**Kick-off memo: tabletop spin coater**

University clean rooms and small sensor makers coat wafers with photoresist one at a time. They need a tabletop spin coater that works in a fume hood. We plan to sell 150 a year.

**Work.** It takes wafers of 150 mm, 0.675 thick, and glass plates 100 mm square, up to 0.1 kg. The coated face must stay untouched. It needs 7,000 rpm and 3,000 rpm/s. The user watches the run and doses resist through the shut lid from a Luer-lock syringe, barrel up to 20 mm. No late drop may land on the wafer.

**Safety.** If the lid is opened at speed, the work must be at rest within 1 s. If the current fails, it must be below 200 rpm within 3 s and still be held. The lid opens with 25 N at most.

**Size.** 360 wide, 500 deep and 600 high, lid shut, over everything but hoses, cords and syringe. Headroom with the lid open is 900. One person carries it: 25 kg at most.

**Chemistry.** Photoresist, PGMEA, acetone and isopropanol, at 18 to 30 °C. Spills and waste must not reach the electrics. The parts that catch the spray come out without tools. Waste goes to a 500 ml plastic bottle: GL45 neck, 78 across, 167 high.

**Site.** Mains of 100 to 240 V; air at 5 bar and nitrogen at 2 bar, both in 6 mm tube; an exhaust hose of 20 mm bore.

**Cost and shop.** Parts and labour may come to 4,500 euros. We are a small laboratory-apparatus workshop. There is no money for moulds that serve one product. One fitter builds each machine, and nobody here can set up precision spindle bearings.

# The design

**What the spinning work asks for**

I design for 8,000 rpm (838 rad/s), to have a reserve over 7,000. The worst load is the glass plate. If it lies 0.5 mm off centre, it pulls with 0.1 × 0.0005 × 838² = 35 N. Rotor, chuck and plate come to about 2.4 kg cm². At 4,000 rpm/s (419 rad/s²) they take 0.10 N m, and a stop must absorb ½ × 0.00024 × 838² = 84 J.

**Design decisions**

1. **Hold the work by vacuum.** Edge clips are the alternative. A 5 g clip at 75 mm radius pulls outward with 201 N at 7,000 rpm, and it disturbs the film at the edge. An 80 mm acetal chuck touches only the back. Its grooves cover 3,950 mm², so -80 kPa presses with 316 N. A friction of 0.2 then holds 63 N sideways, against 35 N. The wafer overhangs by 35 mm, which keeps resist away from the vacuum. A gauge that hooks on a fixed kerb centres wafer or plate.

2. **Let the motor's bearings carry the spindle.** A belt drive needs a second set of bearings, which we can't set up. I buy a hollow-shaft servo: 170 W, 0.2 N m rated, 0.6 peak. A 14 mm spindle of 420 steel passes through it and carries the vacuum. The seal runs on a 6 mm tail at 2.5 m/s; on the 14 mm body it would rub at 5.9 m/s.

3. **Hang the spin module from the deck.** Standing it on the cabinet floor would need legs 253 long. Hung posts are 136 long. Sideways stiffness falls with the cube of length, so such legs would be 6.4 times softer. The hung module is also wired on the bench and lowered in whole, which suits a single fitter. Deck: 304, 8 thick. Posts: four, 16 across. Motor plate: 6061, 10 thick.

4. **Put the bottle under the bowl.** Beside a 320 cabinet, a 78 bottle makes 398, over the 360 allowed. A recess 174 wide, 204 high and 116 deep in the front takes it, and the drain falls straight into its neck.

5. **Give solvent no way to the electrics.**
   - The PP bowl is 226 inside. Its floor falls at 2.5° to the drain, and its neck stands 69 above the floor's highest point.
   - Its flange lies on a kerb 3 above the deck, so a spill on the deck stays out.
   - Under the deck's edge runs a PE foam gasket, 4 wide and 2 thick, since a bare joint would let in what runs over the edge. It lies in a groove 1.4 deep, so that the deck still bears hard on the walls. The deck's four screws stand inside it, so PTFE tape is wound under their heads.
   - A fixed stainless well round the bowl catches drips while the bowl is out.
   - The deck alone locates the bowl. The drain and exhaust spigots therefore enter O-ring sockets that float 2 each way.
   - A dome covers the exhaust's mouth and drips 20 below it. Nitrogen flows up the neck and keeps vapour from the motor.

6. **Hinge the lid at the rear left corner.** The hinge reaches 178 from the spindle. Straight behind, the deck ends at 158; on the diagonal there is room. The lid is a PP ring, 260 across, with toughened glass 5 thick. Two friction cartridges of 1.3 N m slow it.

7. **Stop the work when the lid is opened.** A coded magnet in the lid faces a sensor under the deck, 4.5 away, where 8 is allowed. Opening the lid drops the drive's enable, and the drive brakes into a resistor at about 0.55 N m: 0.00024 × 838 / 0.55 = 0.37 s. If the current fails, a relay drops and puts the motor on a second resistor. A check valve and the trap's 60 ml are to keep vacuum on the work meanwhile.

8. **Catch the late drop.** The syringe's port sits over the spindle and lifts out with the syringe. Under the glass a shutter turns through 108°. One end brings a spout under the tip, the other a drip trough. An arm 16 wide joins trough and hub, and together they cover 3,200 mm²; a disc of 54 radius would cover 9,200. The shutter's screw carries a hexagonal grip for the fingers, so that the shutter comes off without tools while the other hand holds the knob. The screw stands 1.5 deep in the knob's shank and must loosen by almost three turns before the shutter can drop; a depth of 0.5 would leave one.

9. **Weld the cabinet from 8 mm PP sheet.** It resists the solvents and needs no mould. Its sheets, recess and pod included, have about 0.62 m² after their openings: 4.5 kg in PP, 7.3 kg in 1.5 mm stainless. The difference of 2.8 kg would lift the 22.2 kg that the modules add up to right to the limit of 25, with nothing in reserve. Routed grooves and rebates locate the panels for welding.

**How the pieces are made, at 150 a year**

- Cabinet panels, hatch and rear window: routed from sheet; flat outlines, with inside corners that suit the cutter.
- Bowl wall, neck and pipes, dome, splash ring, lid ring, sockets, chuck: turned. Lid ring and chuck are then milled for their seats and slots. The bowl's floor slopes to a drain off its centre, so it is milled. The bowl is five simple pieces welded together, so no piece has to be cut from one deep block.
- Deck: laser-cut, then milled for its seats, its gasket's groove and blind threads.
- Brackets under the motor plate: laser-cut 304; bends have an inside radius of one thickness. Hardened clinch nuts give threads in thin sheet.
- Motor plate and hinge: milled 6061. Spindle: turned, drilled through and ground where chuck, motor and seal sit.
- Exhaust: one PP pipe, bent hot without a pocket where liquid could stand.

**What is bought**

Motor, servo drive, 24 V supply, safety relay, brake relay and resistors, touch panel, flow switch, valves, ejector, vacuum switch, lid sensor and magnet, mains switch, fuses, terminals, drilled and toughened glass, bottle, feet, hinge cartridges, lip seal, O-rings and fasteners.

**Order of assembly**

1. Weld floor, recess, drain, exhaust, pod and panels. Press in the inserts; fit feet, glands, mains switch, the sockets' seals, rings and caps, screen and flow switch.
2. Slide the spindle into the motor and tighten its set screws. Screw the seal carrier underneath.
3. Weld kerb and well to the deck, and stick the gasket into its groove. Hang posts, motor plate and motor, then the electrics, and wire them.
4. Rest the module above the cabinet and plug in the front cables and purge hose. Lower it, screw down the deck, and join mains, bus and air at the rear opening.
5. Weld the bowl. Drop in bowl, dome and splash ring; push on the chuck.
6. Build the lid on its hinge and screw it to the deck; push in the syringe port.
7. Fit trap bowl, hatch, gauge and bottle; test; close the rear window.

**Check against the brief**

| Target | Verdict |
|---|---|
| 150 wafer, 100 plate, coated face untouched | Met; 23 radial clearance from the wafer to the splash ring's mouth |
| 7,000 rpm, 3,000 rpm/s | Designed for 8,000 and 4,000; to be tested |
| Run watched, resist dosed through the shut lid; Luer syringe, barrel to 20 | Met for dosing: the port is in the lid, and the holder's bore is 23. Met in part for watching: the lid is glass, but the shutter's trough, arm and hub hide up to 3,200 mm², and the syringe holder, nozzle plate and spare port about 1,100 more: 4,300 of the wafer's 17,700 mm², or 24%; will the buyer accept what they hide? |
| No late drop on the wafer | Missed: it depends on the user turning the shutter. A spring must turn it to the trough once the knob is let go; dosing then takes both hands. To be worked out: where this spring hooks on to knob and lid, and its torque, which must beat the pivot's 26 N mm of friction. Turned away on its arm of 43, the spout still hangs over the wafer, 2 × 43 × sin 54° = 70 from the spindle, so the test must look for drips from it too; if any fall, a longer arm or a wider swing must take the spout past the wafer's edge |
| Rest within 1 s of opening the lid | 0.37 s of braking calculated; to be tested |
| Below 200 rpm in 3 s without current, work held | About 2 s estimated; to be tested. Holding isn't shown: at top speed the plate needs 35 N / 0.2 = 175 N, or 44 kPa in the grooves, so the trap's loss of vacuum by leakage has to be worked out |
| Lid, 25 N | (3.4 + 2.6) N m / 0.276 m = 22 N where the middle of the handle leaves the ring, 19 N at its tip; the 3.4 is an estimate, to be tested |
| 360 × 500 × 600 | Met: 327 × 438 × 535 |
| 900 headroom | Met: about 770 |
| 25 kg | Estimated at 20 kg dry; adding up the modules gives 22.2; to be weighed |
| Solvents; 18 to 30 °C | Materials of the wetted parts chosen for both, to be tested; the rear window is PP like the hatch, as acetone would attack polycarbonate. How warm the electrics get in the closed cabinet at 30 °C is still to be calculated from their losses |
| Spills away from electrics | Liquid: kerb, well, walled recess and the gasket between deck and cabinet keep it out there; to be tested. Missed lower down: what runs down the walls meets the mains switch, the flow switch and the rear window, which need gaskets, and six spare holes and three spare inserts, all open, in the rear panel, which need plugs. Vapour: missed, see below |
| Spray parts out without tools | Met for bowl, dome, splash ring, chuck and shutter; missed for the lid, which is wiped in place. The buyer must say whether the lid may stay on |
| Bottle, mains, air, nitrogen, exhaust | Met: GL45 cap, 100 to 240 V supply, 6 mm push-in unions, 20 mm outlet |
| 4,500 euros | Not costed: the prices of the bought parts and the hours of shop and fitter must be added up before release. Welded sheet, turned bowl parts and the motor's own bearings serve it |

**Weak spots**

- The ejector vents into the cabinet. If solvent gets under a wafer, its vapour ends up there, so the trap must be emptied after such a spill. The trap lies behind a hatch with four screws. A hose must take the ejector's air out through the rear panel, into the hood; until then, keeping vapour from the electrics is missed. To be worked out: the hose's way past the mains leads to a spare hole in that panel, and how much vacuum its drag costs.
- The lid has no lock; safety rests on the braking. At the 1.6 m/s of ISO 13855 a hand covers 0.59 m in 0.37 s, so a bought lock, shut without current, must hold the lid until the spindle rests. This is missed. To be worked out: the lock's place at the deck and its tongue on the lid, what tells it that the spindle rests, and how the user gets the work out if the current stays off.
- The open lid leans about 100 past the cabinet's left side and 90 past its rear, so the hood needs that space.
- The supply's plate is slender: 50 N on its terminals moves it by an estimated 2.3. The screw heads on its wing stand 4.3 from the cabinet's wall, so they don't strike it.
- The frame's sway is estimated above 200 Hz, against 133 Hz at top speed; to be tested.

**Open points**

- The model that follows lacks the shutter's return spring, the ejector's hose to the hood, the lid's lock, and the gaskets and plugs in the cabinet's walls.
- All of these hold up its release, and so do the sums on cost, heat and the trap's leakage, and the buyer's answers on view and lid.

design.py (build123d, millimetres) builds the pieces and their assembly, and ends with product, the parts list, where each made piece names the folder of its shop programs. Its other words: bodies: what moves as one, the first standing still; joins: how the copies of a body hold; joints: a tree, each at 0 in the pose drawn; after: joints that move first; holds_by: the pair that keeps a setting, or hand, or load; stops: copies that meet at the end of a range; cables: drawn only; order: each copy with the way it comes from, and how far; show: about six seconds of the product at work; comes_out: pulls right out; along: threaded on before the wire is fixed; yearly: how many are made in a year; spec: the ratings, loads, sizes and flows of such a product; drives: what moves each axis; tools: tool points with their payload; harnesses: wires and cables with their ends, holds and runs, cut to length. Part 1 of 5:

FILE: design.py
"""Tabletop spin coater for wafers to 150 mm: a welded PP cabinet, a spin module that hangs from its deck, and a hinged glass lid."""
from math import cos, degrees, radians, sin, sqrt, tan

from build123d import *


CUT = Mode.SUBTRACT
UP, DOWN, FRONT, BACK, LEFT, RIGHT = (0, 0, 1), (0, 0, -1), (0, -1, 0), (0, 1, 0), (-1, 0, 0), (1, 0, 0)
CLEAR = {3: 3.4, 4: 4.5, 5: 5.5}
CLINCH_HOLE = {3: 4.2, 4: 5.4}
INSERT_HOLE = {4: 5, 5: 6, 8: 9}
TAPPED = {3: 8, 4: 9, 5: 6}  # depth of the threads in bought units
COUNTERBORE, COUNTERBORE_DEPTH = {3: 6, 4: 8, 5: 9.5}, {3: 3.2, 4: 4.5, 5: 5}
SINK = 2.24  # head of an ISO 10642 screw, in diameters


def polar(r, angle, z=0):
    return Vector(r * cos(radians(angle)), r * sin(radians(angle)), z)


def corners(x, y, z=0):
    return [Vector(i * x, j * y, z) for j in (-1, 1) for i in (-1, 1)]


def facing(at, way, x_dir=None):
    return Plane(at, x_dir=x_dir, z_dir=way).location


# Cabinet
WIDTH, DEPTH, WALL, CORNER_R, ROUTER_R = 320, 316, 8, 5, 3.5
FOOT_D, FOOT_H, FEET = 44, 15, corners(132, 132)
FOOT_THREAD, FOOT_STUD_L, FOOT_SEAT_D = 8, 13, 18
DECK_Z, DECK_T, EDGE_CHAMFER = 430, 8, 1
FLOOR_Z, RIM_Z = FOOT_H + WALL, DECK_Z - DECK_T
IN_X, IN_Y = WIDTH / 2 - WALL, DEPTH / 2 - WALL
AXIS_X, AXIS_Y = -12, 0  # spindle; pod, recess and bottle share its x
AXIS = Vector(AXIS_X, AXIS_Y, 0)
BLOCK, BLOCK_H, BLOCK_HOLE_L, DECK_SCREW_IN = 18, 30, 16, 13
DECK_SCREWS = corners(WIDTH / 2 - DECK_SCREW_IN, DEPTH / 2 - DECK_SCREW_IN)
RECESS_W, RECESS_Z = 174, 227
RECESS_Y = -42  # back of the recess
ROOF_Z = RECESS_Z + WALL
ROOF_PAST, ROOF_LUG, ROOF_LUG_R, ROOF_ROOT_R = 2.5, 26, 15, 6  # a lug carries the exhaust pipe
PLAY = 0.2  # of a piece in a routed seat
DADO_W, DADO_DEPTH, DADO_PAST = WALL + PLAY, 2, 0.5  # grooves and rebates that locate the panels for welding
REBATE_X, REBATE_Y = IN_X + DADO_DEPTH, IN_Y + DADO_DEPTH
RECESS_SIDES = [side * (RECESS_W + WALL) / 2 for side in (-1, 1)]
RECESS_WALL_H = RECESS_Z - FLOOR_Z + 2 * DADO_DEPTH
ROCKER_Y, ROCKER_Z, ROCKER_W, ROCKER_H, ROCKER_R = 128, 75, 22, 30, 2  # mains switch in the left panel
ROCKER_WALL, ROCKER_RELIEF = 3, 5  # the panel is thinned for its catches
ROCKER, ROCKER_TABS = facing((-WIDTH / 2, ROCKER_Y, ROCKER_Z), LEFT, FRONT), corners(5.5, 6, -26)
MAINS_FUSE_Y, MAINS_FUSE_Z, MAINS_FUSE_THREAD, MAINS_FUSE_TABS = 92, 62, 12, [(x, 0, -32) for x in (3.5, -3.5)]  # beside it, changed from outside
MAINS_FUSE = facing((-WIDTH / 2, MAINS_FUSE_Y, MAINS_FUSE_Z), LEFT, FRONT)
HATCH_W, HATCH_H, HATCH_T, HATCH_R, HATCH_LAP, HATCH_Z = 112, 156, 4, 7, 14, 112  # behind the bottle, for the trap and the spindle's seal
HATCH, HATCH_SCREWS = facing((AXIS_X, RECESS_Y, HATCH_Z), FRONT, RIGHT), corners((HATCH_W - HATCH_LAP) / 2, (HATCH_H - HATCH_LAP) / 2)

# Rear panel: x, z, diameter
WINDOW_W, WINDOW_H, WINDOW_T, WINDOW_R, WINDOW_Z = 280, 262, 4, 7, 197
OPENING_W, OPENING_H, OPENING_R, OPENING_Z = 265, 224, 6, 199
WINDOW_SCREWS = corners(124, 122)
SPARE_INSERTS = [(152, 62), (152, 318), (66, 34)]
PORT_X, PORT_PITCH, PORT_Z, UNION_BODY, UNION_END = 41, 25, 40, 13, 17
PORTS = [(PORT_X - k * PORT_PITCH, PORT_Z) for k in range(6)]  # purge, air, four spare
UNIONS = [facing((x, DEPTH / 2, z), BACK, UP) for x, z in PORTS[:2]]
MAINS_GLAND, DATA_GLAND = (123, 33), (97, 33)
SPARE_HOLES = [(MAINS_GLAND[0], 55, 10), (DATA_GLAND[0], 55, 10), *[(x, z, 13) for x, z in PORTS[2:5]], (*PORTS[5], 12)]
REAR_THREADS = [(*MAINS_GLAND, 16, 1.5), (*DATA_GLAND, 12, 1.5), *[(x, z, 14, 1) for x, z in PORTS[:2]]]  # and pitch; glands to EN 60423
OUTLET_X, OUTLET_OUT = -117, 30

# Screen pod: three strips, each leaning out from the upright
POD_W, POD_Z = 150, 420
POD_WAY_H, POD_WAY_DROP = 134, 82  # opening behind it, which takes the tongues of its cheeks
FACE_L, CHIN_L = 130, 55
FACE_LEAN, CHIN_LEAN, BELLY_LEAN = 45, -34, -55
POD_NOSE = polar(FACE_L, 270 - FACE_LEAN)
POD_CHIN = POD_NOSE + polar(CHIN_L, 270 - CHIN_LEAN)
BELLY_L = POD_CHIN.X / sin(radians(BELLY_LEAN))
POD_ROOT = POD_CHIN + polar(BELLY_L, 270 - BELLY_LEAN)
POD = Vector(AXIS_X, -DEPTH / 2, POD_Z)
BEZEL_W, BEZEL_H, BEZEL_T = 142, 118, 4
DISPLAY_W, DISPLAY_H, DISPLAY_AT = 95, 65, (-4, -1)
SCREEN_W, SCREEN_H, SCREEN_T, SCREEN_SCREW_X, SCREEN_SCREW_Y = 122, 98, 30, 48, 20  # body behind the bezel
SCREEN = Pos(POD) * Rot(90 - FACE_LEAN, 0, 0) * Pos(0, -FACE_L / 2, 0)
SCREEN_SOCKET = (30, 0, -SCREEN_T)
FOIL_W, FOIL_H, FOIL_T = 134, 112, 0.3
SCREEN_CLAMP_W, SCREEN_CLAMP_T = 20, 2.5
CLAMP_DRAW = 1.5  # a clamp stands off its unit, so that the screws take up the scatter of wall and bends
GASKET_IN, GASKET_W, GASKET_T, GASKET_GROOVE = 3, 5, 2, 1.4  # in the back of the bezel

# Purge flow switch
FLOW_X, FLOW_Z, FLOW_KNOB_X = 108, 278, 23
FLOW_BEZEL_W, FLOW_BEZEL_H, FLOW_BEZEL_T, FLOW_BUSH_D = 84, 34, 3, 10
FLOW_W, FLOW_H, FLOW_T, FLOW_SCREW_X, FLOW_CLAMP_W = 72, 24, 30, 7, 26  # body in the wall
FLOW_NUT_D, FLOW_NUT_H, FLOW_KNOB_D, FLOW_KNOB_UP, FLOW_KNOB_TOP = 14, 3, 11, 10, 18
NEEDLE_D, NEEDLE_IN, FLOW_PORT_L = 4, 8, 8
FLOW_PORTS = [(x, 0, -FLOW_T - FLOW_PORT_L) for x in (24, -24)]  # in and out
FLOW_SOCKET = (-19, 9, -FLOW_T)
FLOW_WINDOWS, FLOW_LAMP, FLOW_KEYS = [(-33, -24, -9, 9), (-23, 1, -9, 9)], (-28, -3), [(5, 11, 1, 8), (5, 11, -8, -1)]
FLOW = facing((FLOW_X, -DEPTH / 2, FLOW_Z), FRONT, RIGHT)

# Deck
COVER_AT, COVER_W, COVER_D, COVER_T = Vector(113, 116), 63, 36, 3
COVER_SCREWS = [Vector(-25, 0), Vector(25, 0)]
SLOT_W, SLOT_D, SLOT_R, SLOT_GASKET_W = 33, 23, 3, 4  # for dispensing hoses
DECK_GASKET_IN, DECK_GASKET_W = 2, 4  # under the deck's edge, on the middle of the walls
LABEL_AT, LABEL_W, LABEL_D = Vector(-126, -125), 38, 24
BLIND, ENGAGED = 6.8, 4.4  # tapped holes that don't break through 8 mm plate
SENSOR_AT, SENSOR_SCREWS = AXIS + (140, 0), [Vector(0, -11), Vector(0, 11)]
SENSOR_W, SENSOR_L, SENSOR_H, SENSOR_SCREW_L = 26, 36, 13, 12
SENSOR_POCKET_D, SENSOR_POCKET = 14, 5  # brings the sensor's face within 4.5 of the magnet's
DECK_EARTH = Vector(-125, 90)

# Motor plate and posts
PLATE_Z, PLATE_T, PLATE_W, PLATE_D = 276, 10, 160, 256
PLATE_AT, PLATE_TOP = Vector(-9, 0), PLATE_Z + PLATE_T  # off the spindle, toward the exhaust
POST_D, POSTS = 16, [PLATE_AT + c for c in corners(70, 118)]
POST_HOLE_L, POST_STUD, POST_STUD_L, POST_SCREW, POST_FLATS, POST_FLATS_L = 15, 4, 16, 5, 14, 10

# Motor and spindle
MOTOR_W, MOTOR_L, PILOT_D, PILOT_L, ENCODER_D, ENCODER_L, LEAD_OUT = 60, 105, 32, 2, 54, 25, 4
MOTOR_Z, MOTOR_SCREWS = PLATE_Z - MOTOR_L, [polar(22.5, 45 + 90 * k) for k in range(4)]
MOTOR_LEADS, ENCODER_LEAD = (MOTOR_W / 2 + LEAD_OUT, 15, -60), polar(33, 45, ENCODER_L - MOTOR_L - LEAD_OUT)
SHAFT_D, SHAFT_L, SHAFT_IN, SHAFT_EYE, SHAFT_STEP = 20, 24, 101, 8, 3  # the motor's hollow shaft; the spindle stands on the step in its bore
SHAFT_SCREWS, SHAFT_SCREW_L = (12, 19), 4
SPINDLE_Z, SPINDLE_TOP, SPINDLE_D, SPINDLE_FLAT, SPINDLE_FLAT_L = 160, 397, 14, 6.5, 12
TAIL_D, TAIL_L, TAIL_LEAD_D, TAIL_LEAD_L = 6, PLATE_Z - SHAFT_IN + SHAFT_STEP - SPINDLE_Z, 4.2, 3.5  # a lead-in of 15 degrees opens the seal's lip, ISO 6194
NOSE_D, NOSE_L, NOSE_BORE, NOSE_BORE_L, VACUUM_PORT = 12, 12, 5, 50, 3
SPINDLE_FIT, NOSE_FIT = SPINDLE_D - 0.02, NOSE_D - 0.02  # ground
RING_GROOVE_D, RING_GROOVE_W, RING_DOWN = 9.6, 2, 4  # for an O-ring 9 x 1.5, ISO 3601
SEAL_D, SEAL_W, SEAL_SEAT = 16, 5, 4
SEAL_FIT = SEAL_D + 0.15  # metal case, ISO 6194
CARRIER_D, CARRIER_L, CARRIER_BORE, CARRIER_SCREWS = 54, 16, 8, [polar(22.5, angle) for angle in (90, 270)]
CARRIER_PORT, CARRIER_PORT_L, RISER_X = Vector(26, 0, -CARRIER_L / 2), 16, 12  # the trap's dry side: a riser, and a port in a flat
TRAP_Z, TRAP_BOWL_D, TRAP_BOWL_L, TRAP_FLOOR = MOTOR_Z - CARRIER_L, 44, 84, 3  # the bowl holds 60 ml, plumb under the spindle
TRAP_THREAD, TRAP_PITCH, TRAP_BORE, TRAP_SPIGOT_L, TRAP_NOZZLE_D, TRAP_NOZZLE_L = 36, 1.5, 34.4, 16, 12, 4
TRAP_MOUTH, TRAP_LAND, TRAP_GROOVE_D = 37, 6, 33.8  # for an O-ring 33 x 2, ISO 3601
CORD_GROOVE_W, THREAD_RELIEF = 2.7, 2.5  # for O-rings of 2 mm cord, and for threads of 1.5 pitch
COLLAR_D, COLLAR_T, COLLAR_NECK_D, COLLAR_H, COLLAR_BORE, COLLAR_PILOT_L = 52, 5, 30, 14, 23, 3
COLLAR_SCREWS = [polar(21, angle) for angle in (0, 180)]
CHUCK_TOP, CHUCK_D, CHUCK_RIM, HUB_D, HUB_L, HUB_DEPTH = 403, 80, 3, 24, 49, 58
CHUCK_Z = SPINDLE_TOP - HUB_DEPTH
CHUCK_H, RING_SEAT_L, RING_LEAD_L = CHUCK_TOP - CHUCK_Z, 8, 3
SKIRT_D, SKIRT_H = 56, 6
LABYRINTH_D, LABYRINTH_W, LABYRINTH_H, LABYRINTH_GAP = 38, 12, 5, 1.5  # a groove in the chuck's skirt runs over the dome's collar
GROOVE_W, GROOVE_LAND, GROOVE_DEPTH, SPOKE_W, SPOKE_ANGLES = 6, 1.5, 0.6, 2, (0, 60, 120)
GROOVE_RADII = [CHUCK_D / 2 + GROOVE_W / 2 - k * (GROOVE_W + GROOVE_LAND) for k in (4, 3, 2, 1)]
GROOVE_EYE = 2 * (GROOVE_RADII[0] - GROOVE_LAND) - GROOVE_W
PIN_D, PIN_L, PIN_UP, PIN_FUNNEL, HUB_CREST = 2, 20, 15, 10, 0.6
PIN_HOLE, PIN_SLOT_W, PIN_SLOT_DEPTH = PIN_D - 0.02, PIN_D + 0.2, PIN_UP + 2
ELBOW_RISE, ELBOW_ARM, PUSH_IN, TUBE_D, TUBE_BORE = 17, 18, 12, 6, 4
FITTING_D, STUD_THREAD, STUD_L, STUD_BORE, STUD_FLATS, STUD_HEX_H = 11, 5, 4, 2.5, 9, 4  # push-in fittings and their screwed studs
ELBOW_MOUTH = (ELBOW_ARM, 0, ELBOW_RISE)
VACUUM_ELBOW = facing(AXIS + CARRIER_PORT + (0, 0, MOTOR_Z), RIGHT, BACK) * Rot(0, 0, 45)
PURGE_AT = polar(40, 270)
PURGE_ELBOW = facing(AXIS + PURGE_AT + (0, 0, PLATE_Z), DOWN, RIGHT)

# Bowl, drain and exhaust
BOWL_Z, BOWL_D, BOWL_WALL, BOWL_FLANGE_T = 290, 236, 5, 4
BOWL_BORE, DECK_BORE = BOWL_D - 2 * BOWL_WALL, BOWL_D + 1
KERB_D, KERB_H, KERB_SEAT = 245, 3, 1  # the bowl's flange lies on a kerb, above what is spilt on the deck
BOWL_TOP = DECK_Z + KERB_H + BOWL_FLANGE_T
BOWL_FLANGE_D = KERB_D - 1.5  # stays behind the kerb's edge, which locates the centring gauge
WELL_D, WELL_T, WELL_SEAT, WELL_LAND = 242, 1, 1, 2  # a fixed tub round the bowl: it shuts off the electrics and braces the posts
WELL_STUDS = [PLATE_AT + (x, side * y) for x, y in ((70, 92), (-70, 78)) for side in (-1, 1)]  # clamp its floor to the motor plate, which then sways above 200 Hz
BOWL_SLOPE, BOWL_LOW, BOWL_REBATE_D, BOWL_REBATE = 2.5, 7, BOWL_BORE + 3, 4  # the floor falls toward the drain
NECK_D, NECK_BORE, NECK_FOOT_D, NECK_Z, NECK_TOP = 100, 92, 103, PLATE_TOP + 2, 375
NECK_SEAL_T, NECK_SEAL_BORE, NECK_SEAL_GROOVE = 8, 89, 3.4
DOME_D, DOME_RINGS, DOME_STEP = 166, (64, 56, 48), 0.5
DOME_Z, STANDPIPE_TOP = 340, 360  # the skirt drips 20 below the mouth of the exhaust
DOME_H, DOME_RIM_H, DOME_SKIRT, DOME_ROOM, DOME_LAND, DOME_RELIEF = 46, 32, 2, 28, 8, 2
DOME_EYE, DOME_COLLAR_D = (LABYRINTH_D + side * (LABYRINTH_W - 2 * LABYRINTH_GAP) for side in (-1, 1))
SPLASH_SEAT_D, SPLASH_STEP, SPLASH_LIP, SPLASH_SKIRT_H, SPLASH_SKIRT_T = 231, 3, 2.5, 34, 2
SPLASH_MOUTH, SPLASH_MOUTH_DROP, SPLASH_MOUTH_T = 196, 12, 3
PIPE_D, PIPE_BORE = 20, 16  # PP pipe, DIN 8077
PIPE_SEAT, PIPE_WAY = PIPE_D + 0.1, PIPE_D + 6  # holes where it is welded in and led through
DRAIN_AT = polar(87, 270)
EXHAUST_AT, EXHAUST_BEND_R, EXHAUST_SLANT = polar(68, 180), 60, 20
SOCKET_D, SOCKET_H, SOCKET_DEPTH, SOCKET_FUNNEL, SPIGOT_ROOM, SPIGOT_Z = 45, 34, 12, 3, 17, 254
SPIGOT_FLOAT = 2  # each way: the deck alone locates the bowl, and a ring in each socket slides to suit
FLOAT_D, FLOAT_H, FLOAT_BORE, FLOAT_FUNNEL_D, FLOAT_FUNNEL_H = 35, 10, 20.6, 26, 3.5
FLOAT_GROOVE_D, FLOAT_GROOVE_UP = 23.4, 3.5  # for an O-ring 20 x 2
FLOAT_ROOM, FLOAT_Z = FLOAT_D + 2 * SPIGOT_FLOAT, ROOF_Z + SOCKET_H - FLOAT_H
CUSHION_BORE, CUSHION_T, CUSHION_SQUEEZED = 25, 3, 2  # the foam seal under the ring
SOCKET_CAP_D, SOCKET_CAP_T, SOCKET_CAP_L, SOCKET_CAP_FLARE, SOCKET_PITCH = 52, 4, 11, 44, 1.5
EXHAUST_ASIDE = AXIS_X + EXHAUST_AT.X - OUTLET_X
EXHAUST_WAY = [Vector(0, 0, ROOF_Z + SOCKET_DEPTH - PORT_Z), Vector(0, 0), Vector(-EXHAUST_ASIDE, EXHAUST_ASIDE / tan(radians(EXHAUST_SLANT))),
               Vector(-EXHAUST_ASIDE, DEPTH / 2 + OUTLET_OUT - AXIS_Y)]
BOTTLE_D, BOTTLE_Z, BOTTLE_H = 78, 50, 167
GL45_D, GL45_PITCH, GL45_L = 45, 4, 16  # DIN 168 GL45
GL45_CREST_D, GL45_ROOT_D, GL45_ROOT_W = 42.7, 45.2, 1.4  # the cap's groove, 2.8 wide at its mouth, clears the bottle's round rib
CAP_Z = BOTTLE_Z + BOTTLE_H - GL45_L
CAP_D, CAP_RELIEF_D, CAP_RELIEF_W, LINER_BORE, LINER_T, LINER_SQUEEZED = 56, 46, 6, 34, 2, 1.4
CAP_DEPTH, DRAIN_PIPE_Z = GL45_L + LINER_SQUEEZED, CAP_Z + 2

# Lid
LID_Z, LID_D, LID_BORE, LID_H, LID_EDGE_R = DECK_Z + 1, 260, 200, 57, 2
GLASS_D, GLASS_T, GLASS_ARRIS = LID_D - 2 * LID_EDGE_R, 5, 0.5
GLASS_Z = LID_Z + LID_H
GLASS_TOP = GLASS_Z + GLASS_T
GLASS_SCREWS = [polar(112, 30 + 120 * k) for k in range(3)]
GLASS_HOLE, GLASS_SLEEVE_D, GLASS_BUSH_L = 11, 10, GLASS_T + 0.1  # the glass floats by 0.5 on its bushes; the ring grows by 0.2 in 12 K
GLASS_BUSH_D, GLASS_BUSH_T = 14.5, 2
LID_MOUTH, DRIP_LIP_W = 208, 2  # a lip hangs into the splash ring, so that drips miss the joint with the bowl
LID_GROOVE_D, LID_GROOVE_H, LID_NOTCH_W = 253, BOWL_TOP - LID_Z, 60  # the ring shuts over the bowl's rim; by the hinge its skirt is cut away
LID_RELIEF, LID_RELIEF_W = 0.5, 16  # of the groove's half by the hinge, so that the lid bears 146 or more from its pivot
RING_HOLE_L, LEAF_HOLE_L = 16, 21  # the ring's threads
HANDLE_ANGLE, HANDLE_Z, HANDLE_T, HANDLE_EDGE, HANDLE_ROOT, HANDLE_TIP_R = -45, 470, 8, 127, 108, 8
HANDLE_SCREWS, HANDLE_SCREW_L = [Vector(118, side * 25) for side in (-1, 1)], 20
HANDLE_SCREW_Z = HANDLE_Z + ENGAGED - HANDLE_SCREW_L
MAGNET_FLAT, MAGNET_NECK_Z, MAGNET_TOP, MAGNET_IN, MAGNET_OUT, MAGNET_W = 128, 446, 465, 133, 147, 42
ACTUATOR_W, ACTUATOR_L, ACTUATOR_H, ACTUATOR_R = 10, 34, 6, 3  # the coded magnet, flush in the block's underside and plumb over the sensor
ACTUATOR_HOLE_L = 13
MAGNET_NECK_W, MAGNET_EDGE_R, MAGNET_SCREWS = 32, 1.5, [(side * 10, (MAGNET_NECK_Z + MAGNET_TOP) / 2) for side in (-1, 1)]

# Hinge: x runs outward along the diagonal
HINGE_ANGLE, HINGE_W, HINGE_IN, HINGE_OUT, HINGE_TOP = 135, 56, 162, 178, 452
HINGE_SCREWS = [Vector((HINGE_IN + HINGE_OUT) / 2, side * 20) for side in (-1, 1)]
PIVOT_X, PIVOT_Z, KNUCKLE_R, KNUCKLE_W, LID_OPENS = 146, 446, 10, 30, 100
LEAF_X, LEAF_T, LEAF_TOP, LEAF_SCREWS = 127, 8, 479, [(-18, 466), (18, 466)]
LEAF_HOLE, LEAF_SINK_D, LEAF_SINK, LEAF_SET = 6.5, 11, 3.5, 0.75  # the ring is laid on the bowl's rim before its screws are drawn
CARTRIDGE_D, CARTRIDGE_PIN_D, CARTRIDGE_PIN_L = 12, 6, 12
HINGE, HINGE_FILLET = Pos(AXIS) * Rot(0, 0, HINGE_ANGLE), 5.5

# Seats in the lid's ring: angle, distance from the axis, lower and upper z
HANDLE_SLOT = (HANDLE_ANGLE, HANDLE_ROOT, HANDLE_Z, HANDLE_Z + HANDLE_T + 0.1)
LEAF_FLAT = (HINGE_ANGLE, LEAF_X, LID_Z, LEAF_TOP + LEAF_SET)
BLOCK_FLAT = (0, MAGNET_FLAT, MAGNET_NECK_Z - 0.5, MAGNET_TOP)

# Fittings on the glass
SHUTTER_ANGLE, SHUTTER_ARM, SHUTTER_ARM_W, SHUTTER_SWING = 30, 43, 16, 108
SHUTTER_AT = polar(SHUTTER_ARM, SHUTTER_ANGLE)
SHUTTER_H, SHUTTER_T, SHUTTER_HUB_D, SHUTTER_HUB_H, SHUTTER_NOTCH, SHUTTER_SCREW_UP = 12, 6, 20, 11.5, 170, 5
SHUTTER_Z = GLASS_Z - 0.5 - SHUTTER_H
SHUTTER = Pos(AXIS + SHUTTER_AT) * Rot(0, 0, SHUTTER_ANGLE + 180)
TROUGH_W, TROUGH_BORE, TROUGH_DEPTH = 25, 17, 10
SPOUT_D, SPOUT_L, SPOUT_BORE, SPOUT_SEAT = 19, 24, 10, 14
SPOUT_DAM = 2  # the spout's rim stands above the trough's floor, and passes 5 under the port's tip and its hanging drop
KNOB_D, KNOB_H, KNOB_KEY, KNOB_KEY_DEPTH = 12, 5, 4, 2.5
NYLON_T = 1  # thrust washer between shutter and glass
KNOB_SHANK_D, KNOB_FLAT, KNOB_NOTCH_W, SHUTTER_SCREW_L = 5, 1, 3.4, 16
SHUTTER_GRIP_FLATS, SHUTTER_GRIP_AT = 10, SHUTTER_HUB_D / 2 + 1  # on the screw's outer end, for the fingers
BUSH_D, BUSH_FLANGE_D, BUSH_FLANGE_T, WAVE_GAP = 8, 13, 1, 0.5
PORT_HEAD_D, PORT_HEAD_H = 16, 2.5
PORT_THREAD, PORT_BUSH_L, PORT_SEAT, PORT_SLOT_W, PORT_SLOT_DEPTH = 10, 13, 6, 1.5, 2  # the bush stays in the glass, and the port lifts out of it
PORT_BORE, PORT_TIP_D, PORT_TIP_L, PORT_COLLAR_D, PORT_COLLAR_H, PORT_FLATS = 2, 3, 1, 16, 3, 12
PORT_GROOVE_D, PORT_GROOVE_W, PORT_GROOVE_UP = 4.3, 1.4, 6  # for an O-ring 4 x 1
LUER_D, LUER_L, LUER_TAPER = 4.3, 8, 0.06  # lock socket to ISO 80369-7
LUER_HUB_D, LUER_HUB_H, LUER_LUGS_D, LUER_LUG_W, LUER_LUG_T = 6.5, 8, 7.8, 2.7, 0.8  # its hub stands free for the syringe's collar
HOLDER_D, HOLDER_BORE, HOLDER_H, HOLDER_CHAMFER, SIGHT_W, SIGHT_L = 28, 23, 42, 3, 8, 27
HOLDER_FLOOR, HOLDER_POCKET_L, HOLDER_POCKET_W = 14, 21, PORT_FLATS + 2 * PLAY  # tapped for the bush; the pocket keys the port's flats
THUMB_AT, RINSE_AT, BLANK_AT = Vector(-36, -8), Vector(-52, -18), Vector(-21, -29)
NOZZLE_PLATE_W, NOZZLE_PLATE_T, RINSE_HEAD_D, RINSE_HEAD_H, RINSE_L = 20, 5, 16, 10, 23
RINSE_THREAD, RINSE_RELIEF, RINSE_THREAD_L, RINSE_TUBE, RINSE_TUBE_L, RINSE_JET = 12, 1.5, 8, 3, 26, 1
THUMB_COLLAR_D, THUMB_COLLAR_H, THUMB_HEAD_D, THUMB_H = 10, 9, 13, 14
THUMB_THREAD, THUMB_THREAD_L, THUMB_SCREW_L, THUMB_NUT_D, THUMB_NUT_H = 4, 12, 18, 12, 8
BLANK_D, BLANK_H, BLANK_NUT_H = 15, 5, 9
BLANK_THREAD, BLANK_THREAD_L, BLANK_L, BLANK_BORE = 8, 10, 14, 4

# Centring gauge: x runs outward from the spindle
WAFER_D, SQUARE = 150, 100  # the wafer, SEMI M1, and the glass plate
GAUGE_W, GAUGE_T, GAUGE_LEG, GAUGE_BACK, GAUGE_HOOK_T, GAUGE_HOOK_H = 44, 5, BOWL_TOP - CHUCK_TOP + 1, SPLASH_MOUTH / 2 - 2, 3, 6
VEE_W, VEE_RELIEF_D, VEE_RELIEF_IN = 36, 10, 4
VEE_MOUTH = sqrt(WAFER_D ** 2 - VEE_W ** 2) / 2
VEE_ROOT = VEE_MOUTH + VEE_W / 2
GAUGE_HOOKS = (0, VEE_ROOT - SQUARE / sqrt(2))  # centres of the wafer and of the plate, when they lie in the vee
GAUGE = facing((AXIS_X + RECESS_W / 2 - GAUGE_T - 1, RECESS_Y - 10 + VEE_MOUTH, FLOOR_Z + GAUGE_W / 2), RIGHT, FRONT)  # put by in the recess's right rear corner

# Electrics and air, on stainless sheet under the motor plate
SHEET, BEND_R, LIP, CHASSIS_Z = 1.5, 1.5, 24, 60
CONTROL_X, CONTROL_Y, CONTROL_T = (-110, 36), 43, 2.5  # hangs free, and bears 50 N on its lowest plug
SUPPLY_X, SUPPLY_Y, SUPPLY_Z, SUPPLY_T, WING_X = 38, -19.5, 56, 2, 143.5
SUPPLY_EAR_X, SUPPLY_EAR_Z = 20, 254  # an ear over the motor's cable sets the plate's two screws wide apart
RAIL_X, RAIL_Y, RAIL_Z, RAIL_SCREW_Z, BRACE_H = (-127, 37), 130, 245, 254, 20
HANGER_SCREWS = {"control": [(-64, 55), (25, 55)], "supply": [(26, -9), (53, -9)], "rail": [(-55, 115), (20, 115)]}
RAIL_TIES_X, RAIL_TIE_Z = (-14, -98), 264
RAIL_TIES = [facing((x, RAIL_Y, RAIL_TIE_Z), BACK, RIGHT) for x in RAIL_TIES_X]
BRACE_SCREWS_X, BRACE_SCREWS_Y, FUSE_SCREWS_X = (-3, 10), (103, 116), (71, 106)
FUSES_W, FUSES_H, FUSES_T, FUSES_PITCH = 48, 18, 14, 23  # behind the brace; its two blades pull out upward, 38 inside the rear opening
FUSES = facing((sum(FUSE_SCREWS_X) / 2, RAIL_Y - 2 * SHEET, RAIL_SCREW_Z), FRONT, RIGHT)
FUSES_SCREWS = [(x - FUSES.position.X, 0, 0) for x in FUSE_SCREWS_X]
FUSES_POLES = [(-FUSES_W / 2, y, FUSES_T - 3.5) for y in (-5.5, 0, 5.5)]  # feed, drive and controls
EARTH_STUD, WASHER_T, LUG_T = facing((27, RAIL_Y, RAIL_SCREW_Z), BACK), 0.8, 0.8  # a ring terminal lies on each toothed washer
LIP_TIE, MOTOR_TIE = Vector(122, -6), Vector(58, SUPPLY_Y - SUPPLY_T, 246)
VALVE_X, VALVE_Z, VALVE_PLATE_W = -50, 168, 42
VALVE_PLATE_SCREWS, VALVE_SCREWS, TIE_MOUNT_UP = (-11, 11), [(0, 44), (15, 8)], 59
VALVE_SPARES = [(-16, 52), (-16, 26), (0, 21), (0, 5), *[(side * x, z) for x, z in ((5.5, 31), (8, 26), (5.5, 21), (9, 14)) for side in (-1, 1)]]  # holes for further valves
VALVE, VALVE_PORTS = Pos(VALVE_X, RAIL_Y - 2 * SHEET, VALVE_Z), [(x, -9, -4) for x in (-13, 1)]  # in and out
VALVE_LEAD = (12, -9, 32)
SWITCH_X, SWITCH_Z, SWITCH_Y, SWITCH_W, SWITCH_T = -104, 224, 110, 30, 25
SWITCH_DISPLAY, SWITCH_KEYS = (-12, 12, -4, 12), [(x, -9.5) for x in (-9, 0, 9)]
SWITCH, SWITCH_PORT = facing((SWITCH_X, SWITCH_Y, SWITCH_Z), BACK, LEFT), (-3, -SWITCH_W / 2 - 3, 12)
SWITCH_SCREWS, BRACKET_SCREWS_X, BRACKET_SCREW_Z = [(-10, -10), (10, 8)], (-99, -120), 252
BRANCH_PITCH, BRANCH_L = 11, 21
BRANCH, BRANCH_PORTS = SWITCH * facing(SWITCH_PORT, FRONT, DOWN), [(side * BRANCH_PITCH / 2, 0, BRANCH_L) for side in (-1, 1)]  # to ejector and check valve
BOARD_X, BOARD_Z, BOARD_W, BOARD_H, BOARD_T, BOARD_R = -16, 148, 100, 160, 1.6, 2
STANDOFF_L, SPACER_L, EJECTOR_POST_L = 10, 20, 50
BOARD_Y = CONTROL_Y - CONTROL_T + STANDOFF_L
DRIVE_Y, DRIVE_Z, DRIVE_W, DRIVE_H, DRIVE_PAD = BOARD_Y + BOARD_T + SPACER_L, 166, 78, 111, 3
DRIVE_BASE, DRIVE_TOP, DRIVE_POLES_TOP, FINS, FIN_PITCH, FIN_T = 15, 32, 26, 15, 5.2, 1.8
DRIVE_HOLES, DRIVE_POLES = corners(34, 50), [(-24 + 6.5 * k, DRIVE_H / 2 + 6, DRIVE_POLES_TOP) for k in range(5)]
DRIVE_SOCKETS = [(x, -DRIVE_H / 2 - 4, 8.5) for x in (-16, 0, 16, 30)]  # encoder, braking resistor, control and safe torque off
DRIVE_BRAKE_SOCKET = Vector(22, DRIVE_H / 2 + 4, 8.5)
BOARD_HOLES = [*[h + (0, DRIVE_Z - BOARD_Z) for h in DRIVE_HOLES], Vector(-44, -74), Vector(44, -74)]
BOARD = facing((BOARD_X, BOARD_Y, BOARD_Z), BACK, LEFT)
DRIVE = facing((BOARD_X, DRIVE_Y, DRIVE_Z), BACK, LEFT)
RESISTOR_X, RESISTOR_Z, RESISTOR_W, RESISTOR_L, RESISTOR_LUG, RESISTOR_SCREWS = -42, 116, 15, 50, 2.5, [Vector(-11, -20), Vector(11, 20)]
RESISTOR = facing((RESISTOR_X, CONTROL_Y - CONTROL_T, RESISTOR_Z), FRONT, RIGHT)
BRAKE_X, BRAKE_Z, BRAKE_W, BRAKE_H, BRAKE_T, BRAKE_SCREWS = 112, 88, 36, 49, 38, [Vector(x, 0) for x in (-22, 22)]  # relay of the dynamic brake
STAR_Z, STAR_H, STAR_T = 204, 50, 14  # its resistor
BRAKE, STAR = (facing((BRAKE_X, SUPPLY_Y - SUPPLY_T, z), FRONT, RIGHT) for z in (BRAKE_Z, STAR_Z))
TAB_W, TAB_T, TAB_L = 4.8, 0.8, 8
BRAKE_BREAK, BRAKE_MAKE, BRAKE_COMMON, BRAKE_COIL = ([(x, BRAKE_H / 2 + TAB_L, z) for x in range(-11, 12, pitch)] for z, pitch in ((6, 11), (15, 11), (24, 11), (33, 22)))
EJECTOR_TILT, EJECTOR_LUG, EJECTOR_DROP, EJECTOR_D, EJECTOR_END_D = 15, 5, 14, 10, 13
EJECTOR_VENT, EJECTOR_AIR, EJECTOR_SUCTION = (Vector(x, y - EJECTOR_DROP, EJECTOR_LUG / 2) for x, y in ((-22, 0), (36, 0), (8, -20)))
EJECTOR = DRIVE * Pos(DRIVE_HOLES[0] + (0, 0, DRIVE_PAD + EJECTOR_POST_L)) * Rot(0, 0, EJECTOR_TILT)
DIN_W, DIN_H = 35, 7.5  # IEC 60715 top-hat rail
RAIL_FOOT = 2.5  # units on a rail stand so far off its plate
LONG_RAIL, LONG_RAIL_SCREWS, SHORT_RAIL, SHORT_RAIL_SCREWS = 94, (-33, 33), 36, (-6, 6)
PSU_X, PSU_Z, PSU_W, PSU_H, PSU_FRONT, PSU_FACE_H, PSU_STEP = 95, 172, 82, 124, 129.5, 100, 14
PSU_PITCH, PSU_VENTS, PSU_TRIMMER, PSU_LAMPS = 8, 9, (14, 38), [(11, 31), (11, 24)]
PSU = facing((PSU_X, SUPPLY_Y, PSU_Z), BACK, LEFT)
PSU_IN, PSU_OUT = ([(-31 + PSU_PITCH * k, side * (PSU_H + PSU_FACE_H) / 4, PSU_FRONT - 3) for k in range(poles)] for side, poles in ((-1, 3), (1, 4)))
RELAY_X, RELAY_Z, RELAY_W, RELAY_H = -91, 112, 22.5, 76
RELAY = facing((RELAY_X, CONTROL_Y, RELAY_Z), BACK, LEFT)
RELAY_LAMPS = [(0, y, RELAY_H) for y in (-6, 0, 6)]
RELAY_ROWS = [[(x, y, RELAY_H) for x in (-7.5, -2.5, 2.5, 7.5)] for y in (-27, -21, 21, 27)]
TERMINAL_Y, TERMINAL_Z, TERMINAL_W, TERMINAL_L = 77, 70, 6, 66  # the rail lies 40 under the supply
TERMINALS = facing((WING_X, TERMINAL_Y, TERMINAL_Z), LEFT, FRONT)
TERMINAL_H, ENTRIES = 42, (-25, -15, 15, 25)
TERMINAL_ROW = [TERMINALS * place for place in GridLocations(TERMINAL_W, 1, 8, 1)]
PLUS, ZERO_VOLTS, CAN_HIGH, CAN_LOW, FRAME_EARTH, MAINS_EARTH, NEUTRAL, LIVE = TERMINAL_ROW
MAINS_PLUG, BUS_PLUG = (82, 138, 68), (72, 120, 50)  # where the module's leads meet the cabinet's, behind the sill
TIE_SCREW, TIE_RISE = Vector(-10.5, 0, 0), 9.5
FLOOR_TIES = [Vector(x, 124, FLOOR_Z) for x in (62, -62)]
RELEASE_X, RELEASE_Z, RELEASE_T, RELEASE_SCREWS, CHECK_L = -89, 255, 22, (-9, 9), 26
RELEASE_PORT, RELEASE_STUD, RELEASE_LEAD = (Vector(x, y, RELEASE_T / 2) for x, y in ((-18, -11), (0, -18), (28, -16)))
RELEASE = facing((RELEASE_X, CONTROL_Y, RELEASE_Z), BACK, LEFT)
CHECK = RELEASE * facing(RELEASE_STUD, FRONT)


def half_section(*points):
    """The outline of a turned piece, as (radius, z)."""
    with BuildSketch(Plane.XZ) as s:
        with BuildLine():
            Polyline(*points, close=True)
        make_face()
    return s.sketch


def annulus(d, bore, z=0):
    with BuildSketch(Plane.XY.offset(z)) as s:
        Circle(d / 2)
        Circle(bore / 2, mode=CUT)
    return s.sketch


def outline(plane, *points):
    """A closed outline; a third number rounds that corner."""
    with BuildSketch(plane) as s:
        with BuildLine():
            Polyline(*[p[:2] for p in points], close=True)
        make_face()
        for x, y, r in (p for p in points if len(p) == 3):
            fillet(s.vertices().sort_by_distance((x, y, 0))[0], r)
    return s.sketch


def folded(plane, *points, t=SHEET):
    """The section of sheet with square bends of one thickness inside; the metal lies left of the line."""
    line = [Vector(p) for p in points]
    ways = [(b - a).normalized() for a, b in zip(line, line[1:])]
    across = [Vector(-w.Y, w.X) * t for w in ways]
    near, far = [points[0]], [tuple(line[0] + across[0])[:2]]
    for k in range(1, len(ways)):
        turns_left = ways[k - 1].cross(ways[k]).Z > 0
        near.append((*points[k], t + t * turns_left))
        far.append((*tuple(line[k] + across[k - 1] + across[k])[:2], t + t * (not turns_left)))
    return outline(plane, *near, points[-1], tuple(line[-1] + across[-1])[:2], *far[::-1])


def round_corners(sheet, t=SHEET):
    fillet(sheet.edges().filter_by(lambda e: abs(e.length - t) < 0.001), 2)


def block(x0, x1, y0, y1, z0, z1, mode=Mode.ADD):
    with Locations((x0, y0, z0)):
        Box(x1 - x0, y1 - y0, z1 - z0, align=Align.MIN, mode=mode)


def boss(places, d, length, way=UP, mode=Mode.ADD):
    with Locations(*[facing(p, way) for p in places]):
        Cylinder(d / 2, length, align=(Align.CENTER, Align.CENTER, Align.MIN), mode=mode)


def drill(places, d, depth, way=DOWN):
    boss(places, d, depth, way, CUT)


def countersink(places, size, depth, way=DOWN):
    """Seats for ISO 10642 screws."""
    with Locations(*[facing(p, -Vector(way)) for p in places]):
        CounterSinkHole(CLEAR[size] / 2, SINK * size / 2, depth, 90)


def hexagon(flats, z):
    with BuildSketch(Plane.XY.offset(z)) as s:
        RegularPolygon(flats / 2, 6, major_radius=False)
    return s.sketch


def at_z(places, z):
    return [Vector(*tuple(p)[:2], z) for p in places]


def on_axis(z, offset=(0, 0, 0)):
    return Pos(AXIS + offset + (0, 0, z))


# Cabinet: white PP sheet, hot-gas welded and dressed flush


def dadoes(origin):
    """Each groove runs past its wall, whose ends are square."""
    with BuildSketch(Plane(origin)) as s:
        with Locations((0, RECESS_Y + WALL / 2)):
            SlotCenterToCenter(RECESS_W + 2 * (WALL + DADO_PAST), DADO_W)
        with Locations(*[(x, RECESS_Y) for x in RECESS_SIDES]):
            Rectangle(DADO_W, RECESS_Y + REBATE_Y, align=(Align.CENTER, Align.MAX))
    return s.sketch


def make_floor():
    with BuildPart() as p:
        with BuildSketch():
            Rectangle(2 * REBATE_X, 2 * REBATE_Y)
            with Locations((AXIS_X, -IN_Y)):
                Rectangle(RECESS_W - PLAY, 2 * WALL)  # the sill, which locates the front panel
        extrude(amount=WALL)
        with BuildSketch(), Locations(*[(AXIS_X + x, -REBATE_Y) for x in RECESS_SIDES]):
            Circle(DADO_W / 2)  # cutter's reliefs, welded shut
        extrude(amount=WALL, mode=CUT)
        extrude(dadoes((AXIS_X, 0, WALL)), -DADO_DEPTH, mode=CUT)
        drill(FEET, INSERT_HOLE[FOOT_THREAD], WALL, UP)
        drill(at_z([t + TIE_SCREW for t in FLOOR_TIES], 0), 3, WALL, UP)
    return p.part


def end_wall(inward):
    """Front and rear: rebated for the side panels and the floor."""
    half, field = WIDTH / 2, [(-IN_X, FLOOR_Z), (IN_X, FLOOR_Z), (IN_X, RIM_Z), (-IN_X, RIM_Z)]
    skin = inward * (WALL - DADO_DEPTH)
    with BuildPart() as p:
        extrude(outline(Plane.XY.offset(FOOT_H), (-half, 0, CORNER_R), (half, 0, CORNER_R), (half, skin), (-half, skin)), RIM_Z - FOOT_H, UP)
        extrude(outline(Plane.XZ, *field), WALL, (0, inward, 0))
    return p.part


def make_front_panel():
    left, right = AXIS_X - RECESS_W / 2, AXIS_X + RECESS_W / 2
    with BuildPart() as p:
        add(end_wall(1))
        extrude(outline(Plane.XZ, (left, FOOT_H), (right, FOOT_H), (right, RECESS_Z, ROUTER_R), (left, RECESS_Z, ROUTER_R)), WALL, BACK, mode=CUT)
        with BuildSketch(Plane.XZ):
            with Locations((AXIS_X, POD_Z - POD_WAY_DROP)):
                RectangleRounded(POD_W, POD_WAY_H, ROUTER_R)
            with Locations((FLOW_X, FLOW_Z)):
                RectangleRounded(FLOW_W + 2 * PLAY, FLOW_H + 2 * PLAY, ROUTER_R)
        extrude(amount=-WALL, mode=CUT)
    return p.part


def make_rear_panel():
    holes = [*REAR_THREADS, (OUTLET_X, PORT_Z, PIPE_SEAT), *SPARE_HOLES]
    with BuildPart() as p:
        add(end_wall(-1))
        with BuildSketch(Plane.XZ):
            with Locations((0, OPENING_Z)):
                RectangleRounded(OPENING_W, OPENING_H, OPENING_R)
        extrude(amount=WALL, mode=CUT)
        for x, z, d, *_ in holes:
            drill([(x, 0, z)], d, WALL, FRONT)
        drill([*[(s.X, 0, WINDOW_Z + s.Y) for s in WINDOW_SCREWS], *[(x, 0, z) for x, z in SPARE_INSERTS]], INSERT_HOLE[4], WALL, FRONT)
    return p.part


def side_wall(inner):
    """Left and right: rebated for the floor, in the face at that x."""
    with BuildPart() as p:
        block(0, WALL, -REBATE_Y, REBATE_Y, FOOT_H, RIM_Z)
        block(inner - DADO_DEPTH, inner + DADO_DEPTH, -REBATE_Y, REBATE_Y, FOOT_H, FLOOR_Z, CUT)
    return p.part


def make_right_panel():
    return side_wall(0)


def make_left_panel():
    with BuildPart() as p:
        add(side_wall(WALL))
        with BuildSketch(Plane.YZ), Locations((ROCKER_Y, ROCKER_Z)):
            RectangleRounded(ROCKER_W + PLAY, ROCKER_H + PLAY, ROCKER_R)  # rocker's cut-out
        extrude(amount=WALL, mode=CUT)
        with BuildSketch(Plane.YZ.offset(ROCKER_WALL)), Locations((ROCKER_Y, ROCKER_Z)):
            RectangleRounded(ROCKER_W + 2 * ROCKER_RELIEF, ROCKER_H + 2 * ROCKER_RELIEF, ROUTER_R)  # relief for its catches
        extrude(amount=WALL, mode=CUT)
        drill([(0, MAINS_FUSE_Y, MAINS_FUSE_Z)], MAINS_FUSE_THREAD, WALL, RIGHT)
    return p.part


def make_recess_side():
    with BuildPart() as p:
        with BuildSketch(Plane.YZ):
            Rectangle(RECESS_Y + IN_Y, RECESS_WALL_H, align=Align.MIN)
        extrude(amount=WALL / 2, both=True)
    return p.part


def make_recess_back():
    middle = HATCH_Z - FLOOR_Z + DADO_DEPTH
    with BuildPart() as p:
        with BuildSketch(Plane.XZ):
            Rectangle(RECESS_W + 2 * WALL, RECESS_WALL_H, align=(Align.CENTER, Align.MIN))
            with Locations((0, middle)):
                RectangleRounded(HATCH_W - 2 * HATCH_LAP, HATCH_H - 2 * HATCH_LAP, HATCH_R, mode=CUT)
        extrude(amount=-WALL)
        drill([(s.X, 0, middle + s.Y) for s in HATCH_SCREWS], INSERT_HOLE[4], WALL, BACK)
    return p.part


def make_hatch():
    with BuildPart() as p:
        with BuildSketch():
            RectangleRounded(HATCH_W, HATCH_H, HATCH_R)
        extrude(amount=HATCH_T)
        drill(HATCH_SCREWS, CLEAR[4], HATCH_T, UP)
    return p.part

def make_recess_roof():
    half, front, back = RECESS_W / 2 + 2 * WALL, -IN_Y - AXIS_Y, RECESS_Y + WALL + ROOF_PAST - AXIS_Y
    left, right = EXHAUST_AT.X - ROOF_LUG, EXHAUST_AT.X + ROOF_LUG
    lug = [(right, back, ROOF_ROOT_R), (right, ROOF_LUG, ROOF_LUG_R), (left, ROOF_LUG, ROOF_LUG_R), (left, back, ROOF_ROOT_R)]
    with BuildPart() as p:
        extrude(outline(Plane.XY, (-half, front), (half, front), (half, back), *lug, (-half, back)), WALL, UP)
        drill([DRAIN_AT, EXHAUST_AT], PIPE_SEAT, WALL, UP)
        extrude(dadoes((0, -AXIS_Y, 0)), DADO_DEPTH, mode=CUT)
    return p.part


def make_corner_block():
    inset = DECK_SCREW_IN - WALL
    with BuildPart() as p:
        with BuildSketch(), Locations((-inset, -inset)):
            Rectangle(BLOCK, BLOCK, align=Align.MIN)
        extrude(amount=-BLOCK_H)
        drill([(0, 0, 0)], INSERT_HOLE[5], BLOCK_HOLE_L)
    return p.part


def make_pod_cheek():
    low, high = (side * (POD_WAY_H / 2 - 2 * ROUTER_R) - POD_WAY_DROP for side in (-1, 1))
    tongue = [(0, low, ROUTER_R), (WALL, low), (WALL, high), (0, high, ROUTER_R)]
    with BuildPart() as p:
        extrude(outline(Plane.YZ, (0, 0), *[(c.X, c.Y) for c in (POD_NOSE, POD_CHIN, POD_ROOT)], *tongue), WALL / 2, both=True)
    return p.part


def pod_strip(length, upper_bevel, lower_bevel):
    return outline(Plane.YZ, (0, 0), (-length, 0), (WALL * tan(radians(lower_bevel)) - length, -WALL), (-WALL * tan(radians(upper_bevel)), -WALL))


def make_pod_face():
    with BuildPart() as p:
        extrude(pod_strip(FACE_L, 90 - FACE_LEAN, (FACE_LEAN - CHIN_LEAN) / 2), POD_W / 2 - WALL, both=True)
        with BuildSketch(), Locations((0, -FACE_L / 2)):
            RectangleRounded(SCREEN_W + 1, SCREEN_H + 1, ROUTER_R)
        extrude(amount=-WALL, mode=CUT)
    return p.part


def make_pod_chin():
    with BuildPart() as p:
        extrude(pod_strip(CHIN_L, (FACE_LEAN - CHIN_LEAN) / 2, (CHIN_LEAN - BELLY_LEAN) / 2), POD_W / 2 - WALL, both=True)
    return p.part


def make_pod_belly():
    with BuildPart() as p:
        extrude(pod_strip(BELLY_L, (CHIN_LEAN - BELLY_LEAN) / 2, 90 + BELLY_LEAN), POD_W / 2 - WALL, both=True)
    return p.part


def make_rear_window():
    with BuildPart() as p:
        with BuildSketch():
            RectangleRounded(WINDOW_W, WINDOW_H, WINDOW_R)
        extrude(amount=WINDOW_T)
        drill(WINDOW_SCREWS, CLEAR[4], WINDOW_T, UP)
    return p.part


def make_screen_foil():
    with BuildPart() as p:
        with BuildSketch():
            RectangleRounded(FOIL_W, FOIL_H, 2)
            with Locations(DISPLAY_AT):
                RectangleRounded(DISPLAY_W, DISPLAY_H, 1, mode=CUT)
        extrude(amount=FOIL_T)
    return p.part


def gasket_face(spare=0):
    with BuildSketch(Plane.XY.offset(GASKET_GROOVE)) as s:
        for inset, mode in ((GASKET_IN - spare, Mode.ADD), (GASKET_IN + GASKET_W + spare, CUT)):
            RectangleRounded(BEZEL_W - 2 * inset, BEZEL_H - 2 * inset, ROUTER_R + GASKET_IN + GASKET_W - inset, mode=mode)
    return s.sketch


def make_screen_gasket():  # closed-cell PE foam; keeps solvent that runs off the deck out of the pod
    with BuildPart() as p:
        extrude(gasket_face(), -GASKET_T)
    return p.part


def make_screen_clamp():  # its legs bear behind the pod's face with 100 N each, three times what the gasket needs
    half, leg = SCREEN_W / 2 + BEND_R, SCREEN_T - WALL + CLAMP_DRAW
    with BuildPart() as p:
        extrude(folded(Plane.XZ, (half, leg), (half, 0), (-half, 0), (-half, leg), t=SCREEN_CLAMP_T), SCREEN_CLAMP_W / 2, both=True)
        round_corners(p, SCREEN_CLAMP_T)
        drill([(-SCREEN_SCREW_X, 0), (SCREEN_SCREW_X, 0)], CLEAR[4], SCREEN_CLAMP_T)
    return p.part


def make_flow_clamp():
    half, leg = FLOW_H / 2 + BEND_R, FLOW_T - WALL + CLAMP_DRAW
    with BuildPart() as p:
        extrude(folded(Plane.YZ, (half, leg), (half, 0), (-half, 0), (-half, leg)), FLOW_CLAMP_W / 2, both=True)
        round_corners(p)
        drill([(-FLOW_SCREW_X, 0), (FLOW_SCREW_X, 0)], CLEAR[3], SHEET)
    return p.part


# Drain and exhaust


def make_bottle_cap():  # the thread's relief keeps the liner in
    top, out, neck = RECESS_Z - CAP_Z, CAP_D / 2, GL45_ROOT_D / 2
    with BuildPart() as p:
        revolve(half_section((neck + 1, 0), (out - 1, 0), (out, 1), (out, top), (PIPE_SEAT / 2, top), (PIPE_SEAT / 2, CAP_DEPTH), (neck, CAP_DEPTH), (neck, 1)), Axis.Z)
        drill([(0, 0, CAP_DEPTH)], CAP_RELIEF_D, CAP_RELIEF_W)
    return p.part


def make_cap_liner():  # closed-cell PE foam
    return pipe(LINER_T, CAP_RELIEF_D, LINER_BORE)


def make_drain_pipe():  # ends inside the bottle's neck, so that the thread stays dry
    return pipe(ROOF_Z + SOCKET_DEPTH - DRAIN_PIPE_Z)


def make_pipe_socket():  # a funnel that takes a spigot of the bowl
    out, seat, bore, room, floor = SOCKET_D / 2, PIPE_SEAT / 2, PIPE_BORE / 2, PIPE_D / 2 + SPIGOT_FLOAT, SOCKET_H - SPIGOT_ROOM
    with BuildPart() as p:
        revolve(half_section((seat + 0.5, 0), (out, 0), (out, SOCKET_H - 1), (out - 1, SOCKET_H), (room, SOCKET_H), (room, floor), (bore, floor - SOCKET_FUNNEL),
                             (bore, SOCKET_DEPTH), (seat, SOCKET_DEPTH), (seat, 0.5)), Axis.Z)
        drill([(0, 0, SOCKET_H)], FLOAT_ROOM, FLOAT_H + CUSHION_SQUEEZED)
    return p.part


def make_socket_seal():  # soft EPDM foam, 4 kPa: it presses the ring under the cap with 2 N, and 2 N slide the ring on it
    return pipe(CUSHION_T, FLOAT_ROOM, CUSHION_BORE)


def make_socket_ring():  # its funnel finds a spigot's tip that is 4.5 off, and its O-ring is then squeezed by 15% all round
    out, bore = FLOAT_D / 2, FLOAT_BORE / 2
    with BuildPart() as p:
        revolve(half_section((bore, 0), (out - 1, 0), (out, 1), (out, FLOAT_H), (FLOAT_FUNNEL_D / 2, FLOAT_H), (bore, FLOAT_H - FLOAT_FUNNEL_H)), Axis.Z)
        drill([(0, 0, FLOAT_GROOVE_UP - CORD_GROOVE_W / 2)], FLOAT_GROOVE_D, CORD_GROOVE_W, UP)
    return p.part


def make_socket_cap():  # seats on the socket, not on the ring; its flare catches what drips from the well
    out, neck, mouth = SOCKET_CAP_D / 2, SOCKET_D / 2, FLOAT_FUNNEL_D / 2
    with BuildPart() as p:
        revolve(half_section((neck, -SOCKET_CAP_L), (out - 1, -SOCKET_CAP_L), (out, 1 - SOCKET_CAP_L), (out, SOCKET_CAP_T), (SOCKET_CAP_FLARE / 2, SOCKET_CAP_T),
                             (mouth, 1), (mouth, 0), (neck, 0)), Axis.Z)
        drill([(0, 0, 0)], SOCKET_D + 2 * PLAY, THREAD_RELIEF)
    return p.part


def pipe(length, d=PIPE_D, bore=PIPE_BORE):
    with BuildPart() as p:
        extrude(annulus(d, bore), length)
    return p.part


def make_exhaust_outlet():  # one pipe, bent hot, without a pocket: what condenses in it leaves with the exhaust
    with BuildPart() as p:
        with BuildLine() as way:
            FilletPolyline(*EXHAUST_WAY, radius=EXHAUST_BEND_R)
        sweep(annulus(PIPE_D, PIPE_BORE, EXHAUST_WAY[0].Z), way.wire())
    return p.part


# Deck and spin module


def hose_slot(margin=0, at=(0, 0, 0)):
    with BuildSketch(Plane(at)) as s:
        RectangleRounded(SLOT_W + 2 * margin, SLOT_D + 2 * margin, SLOT_R + margin)
    return s.sketch
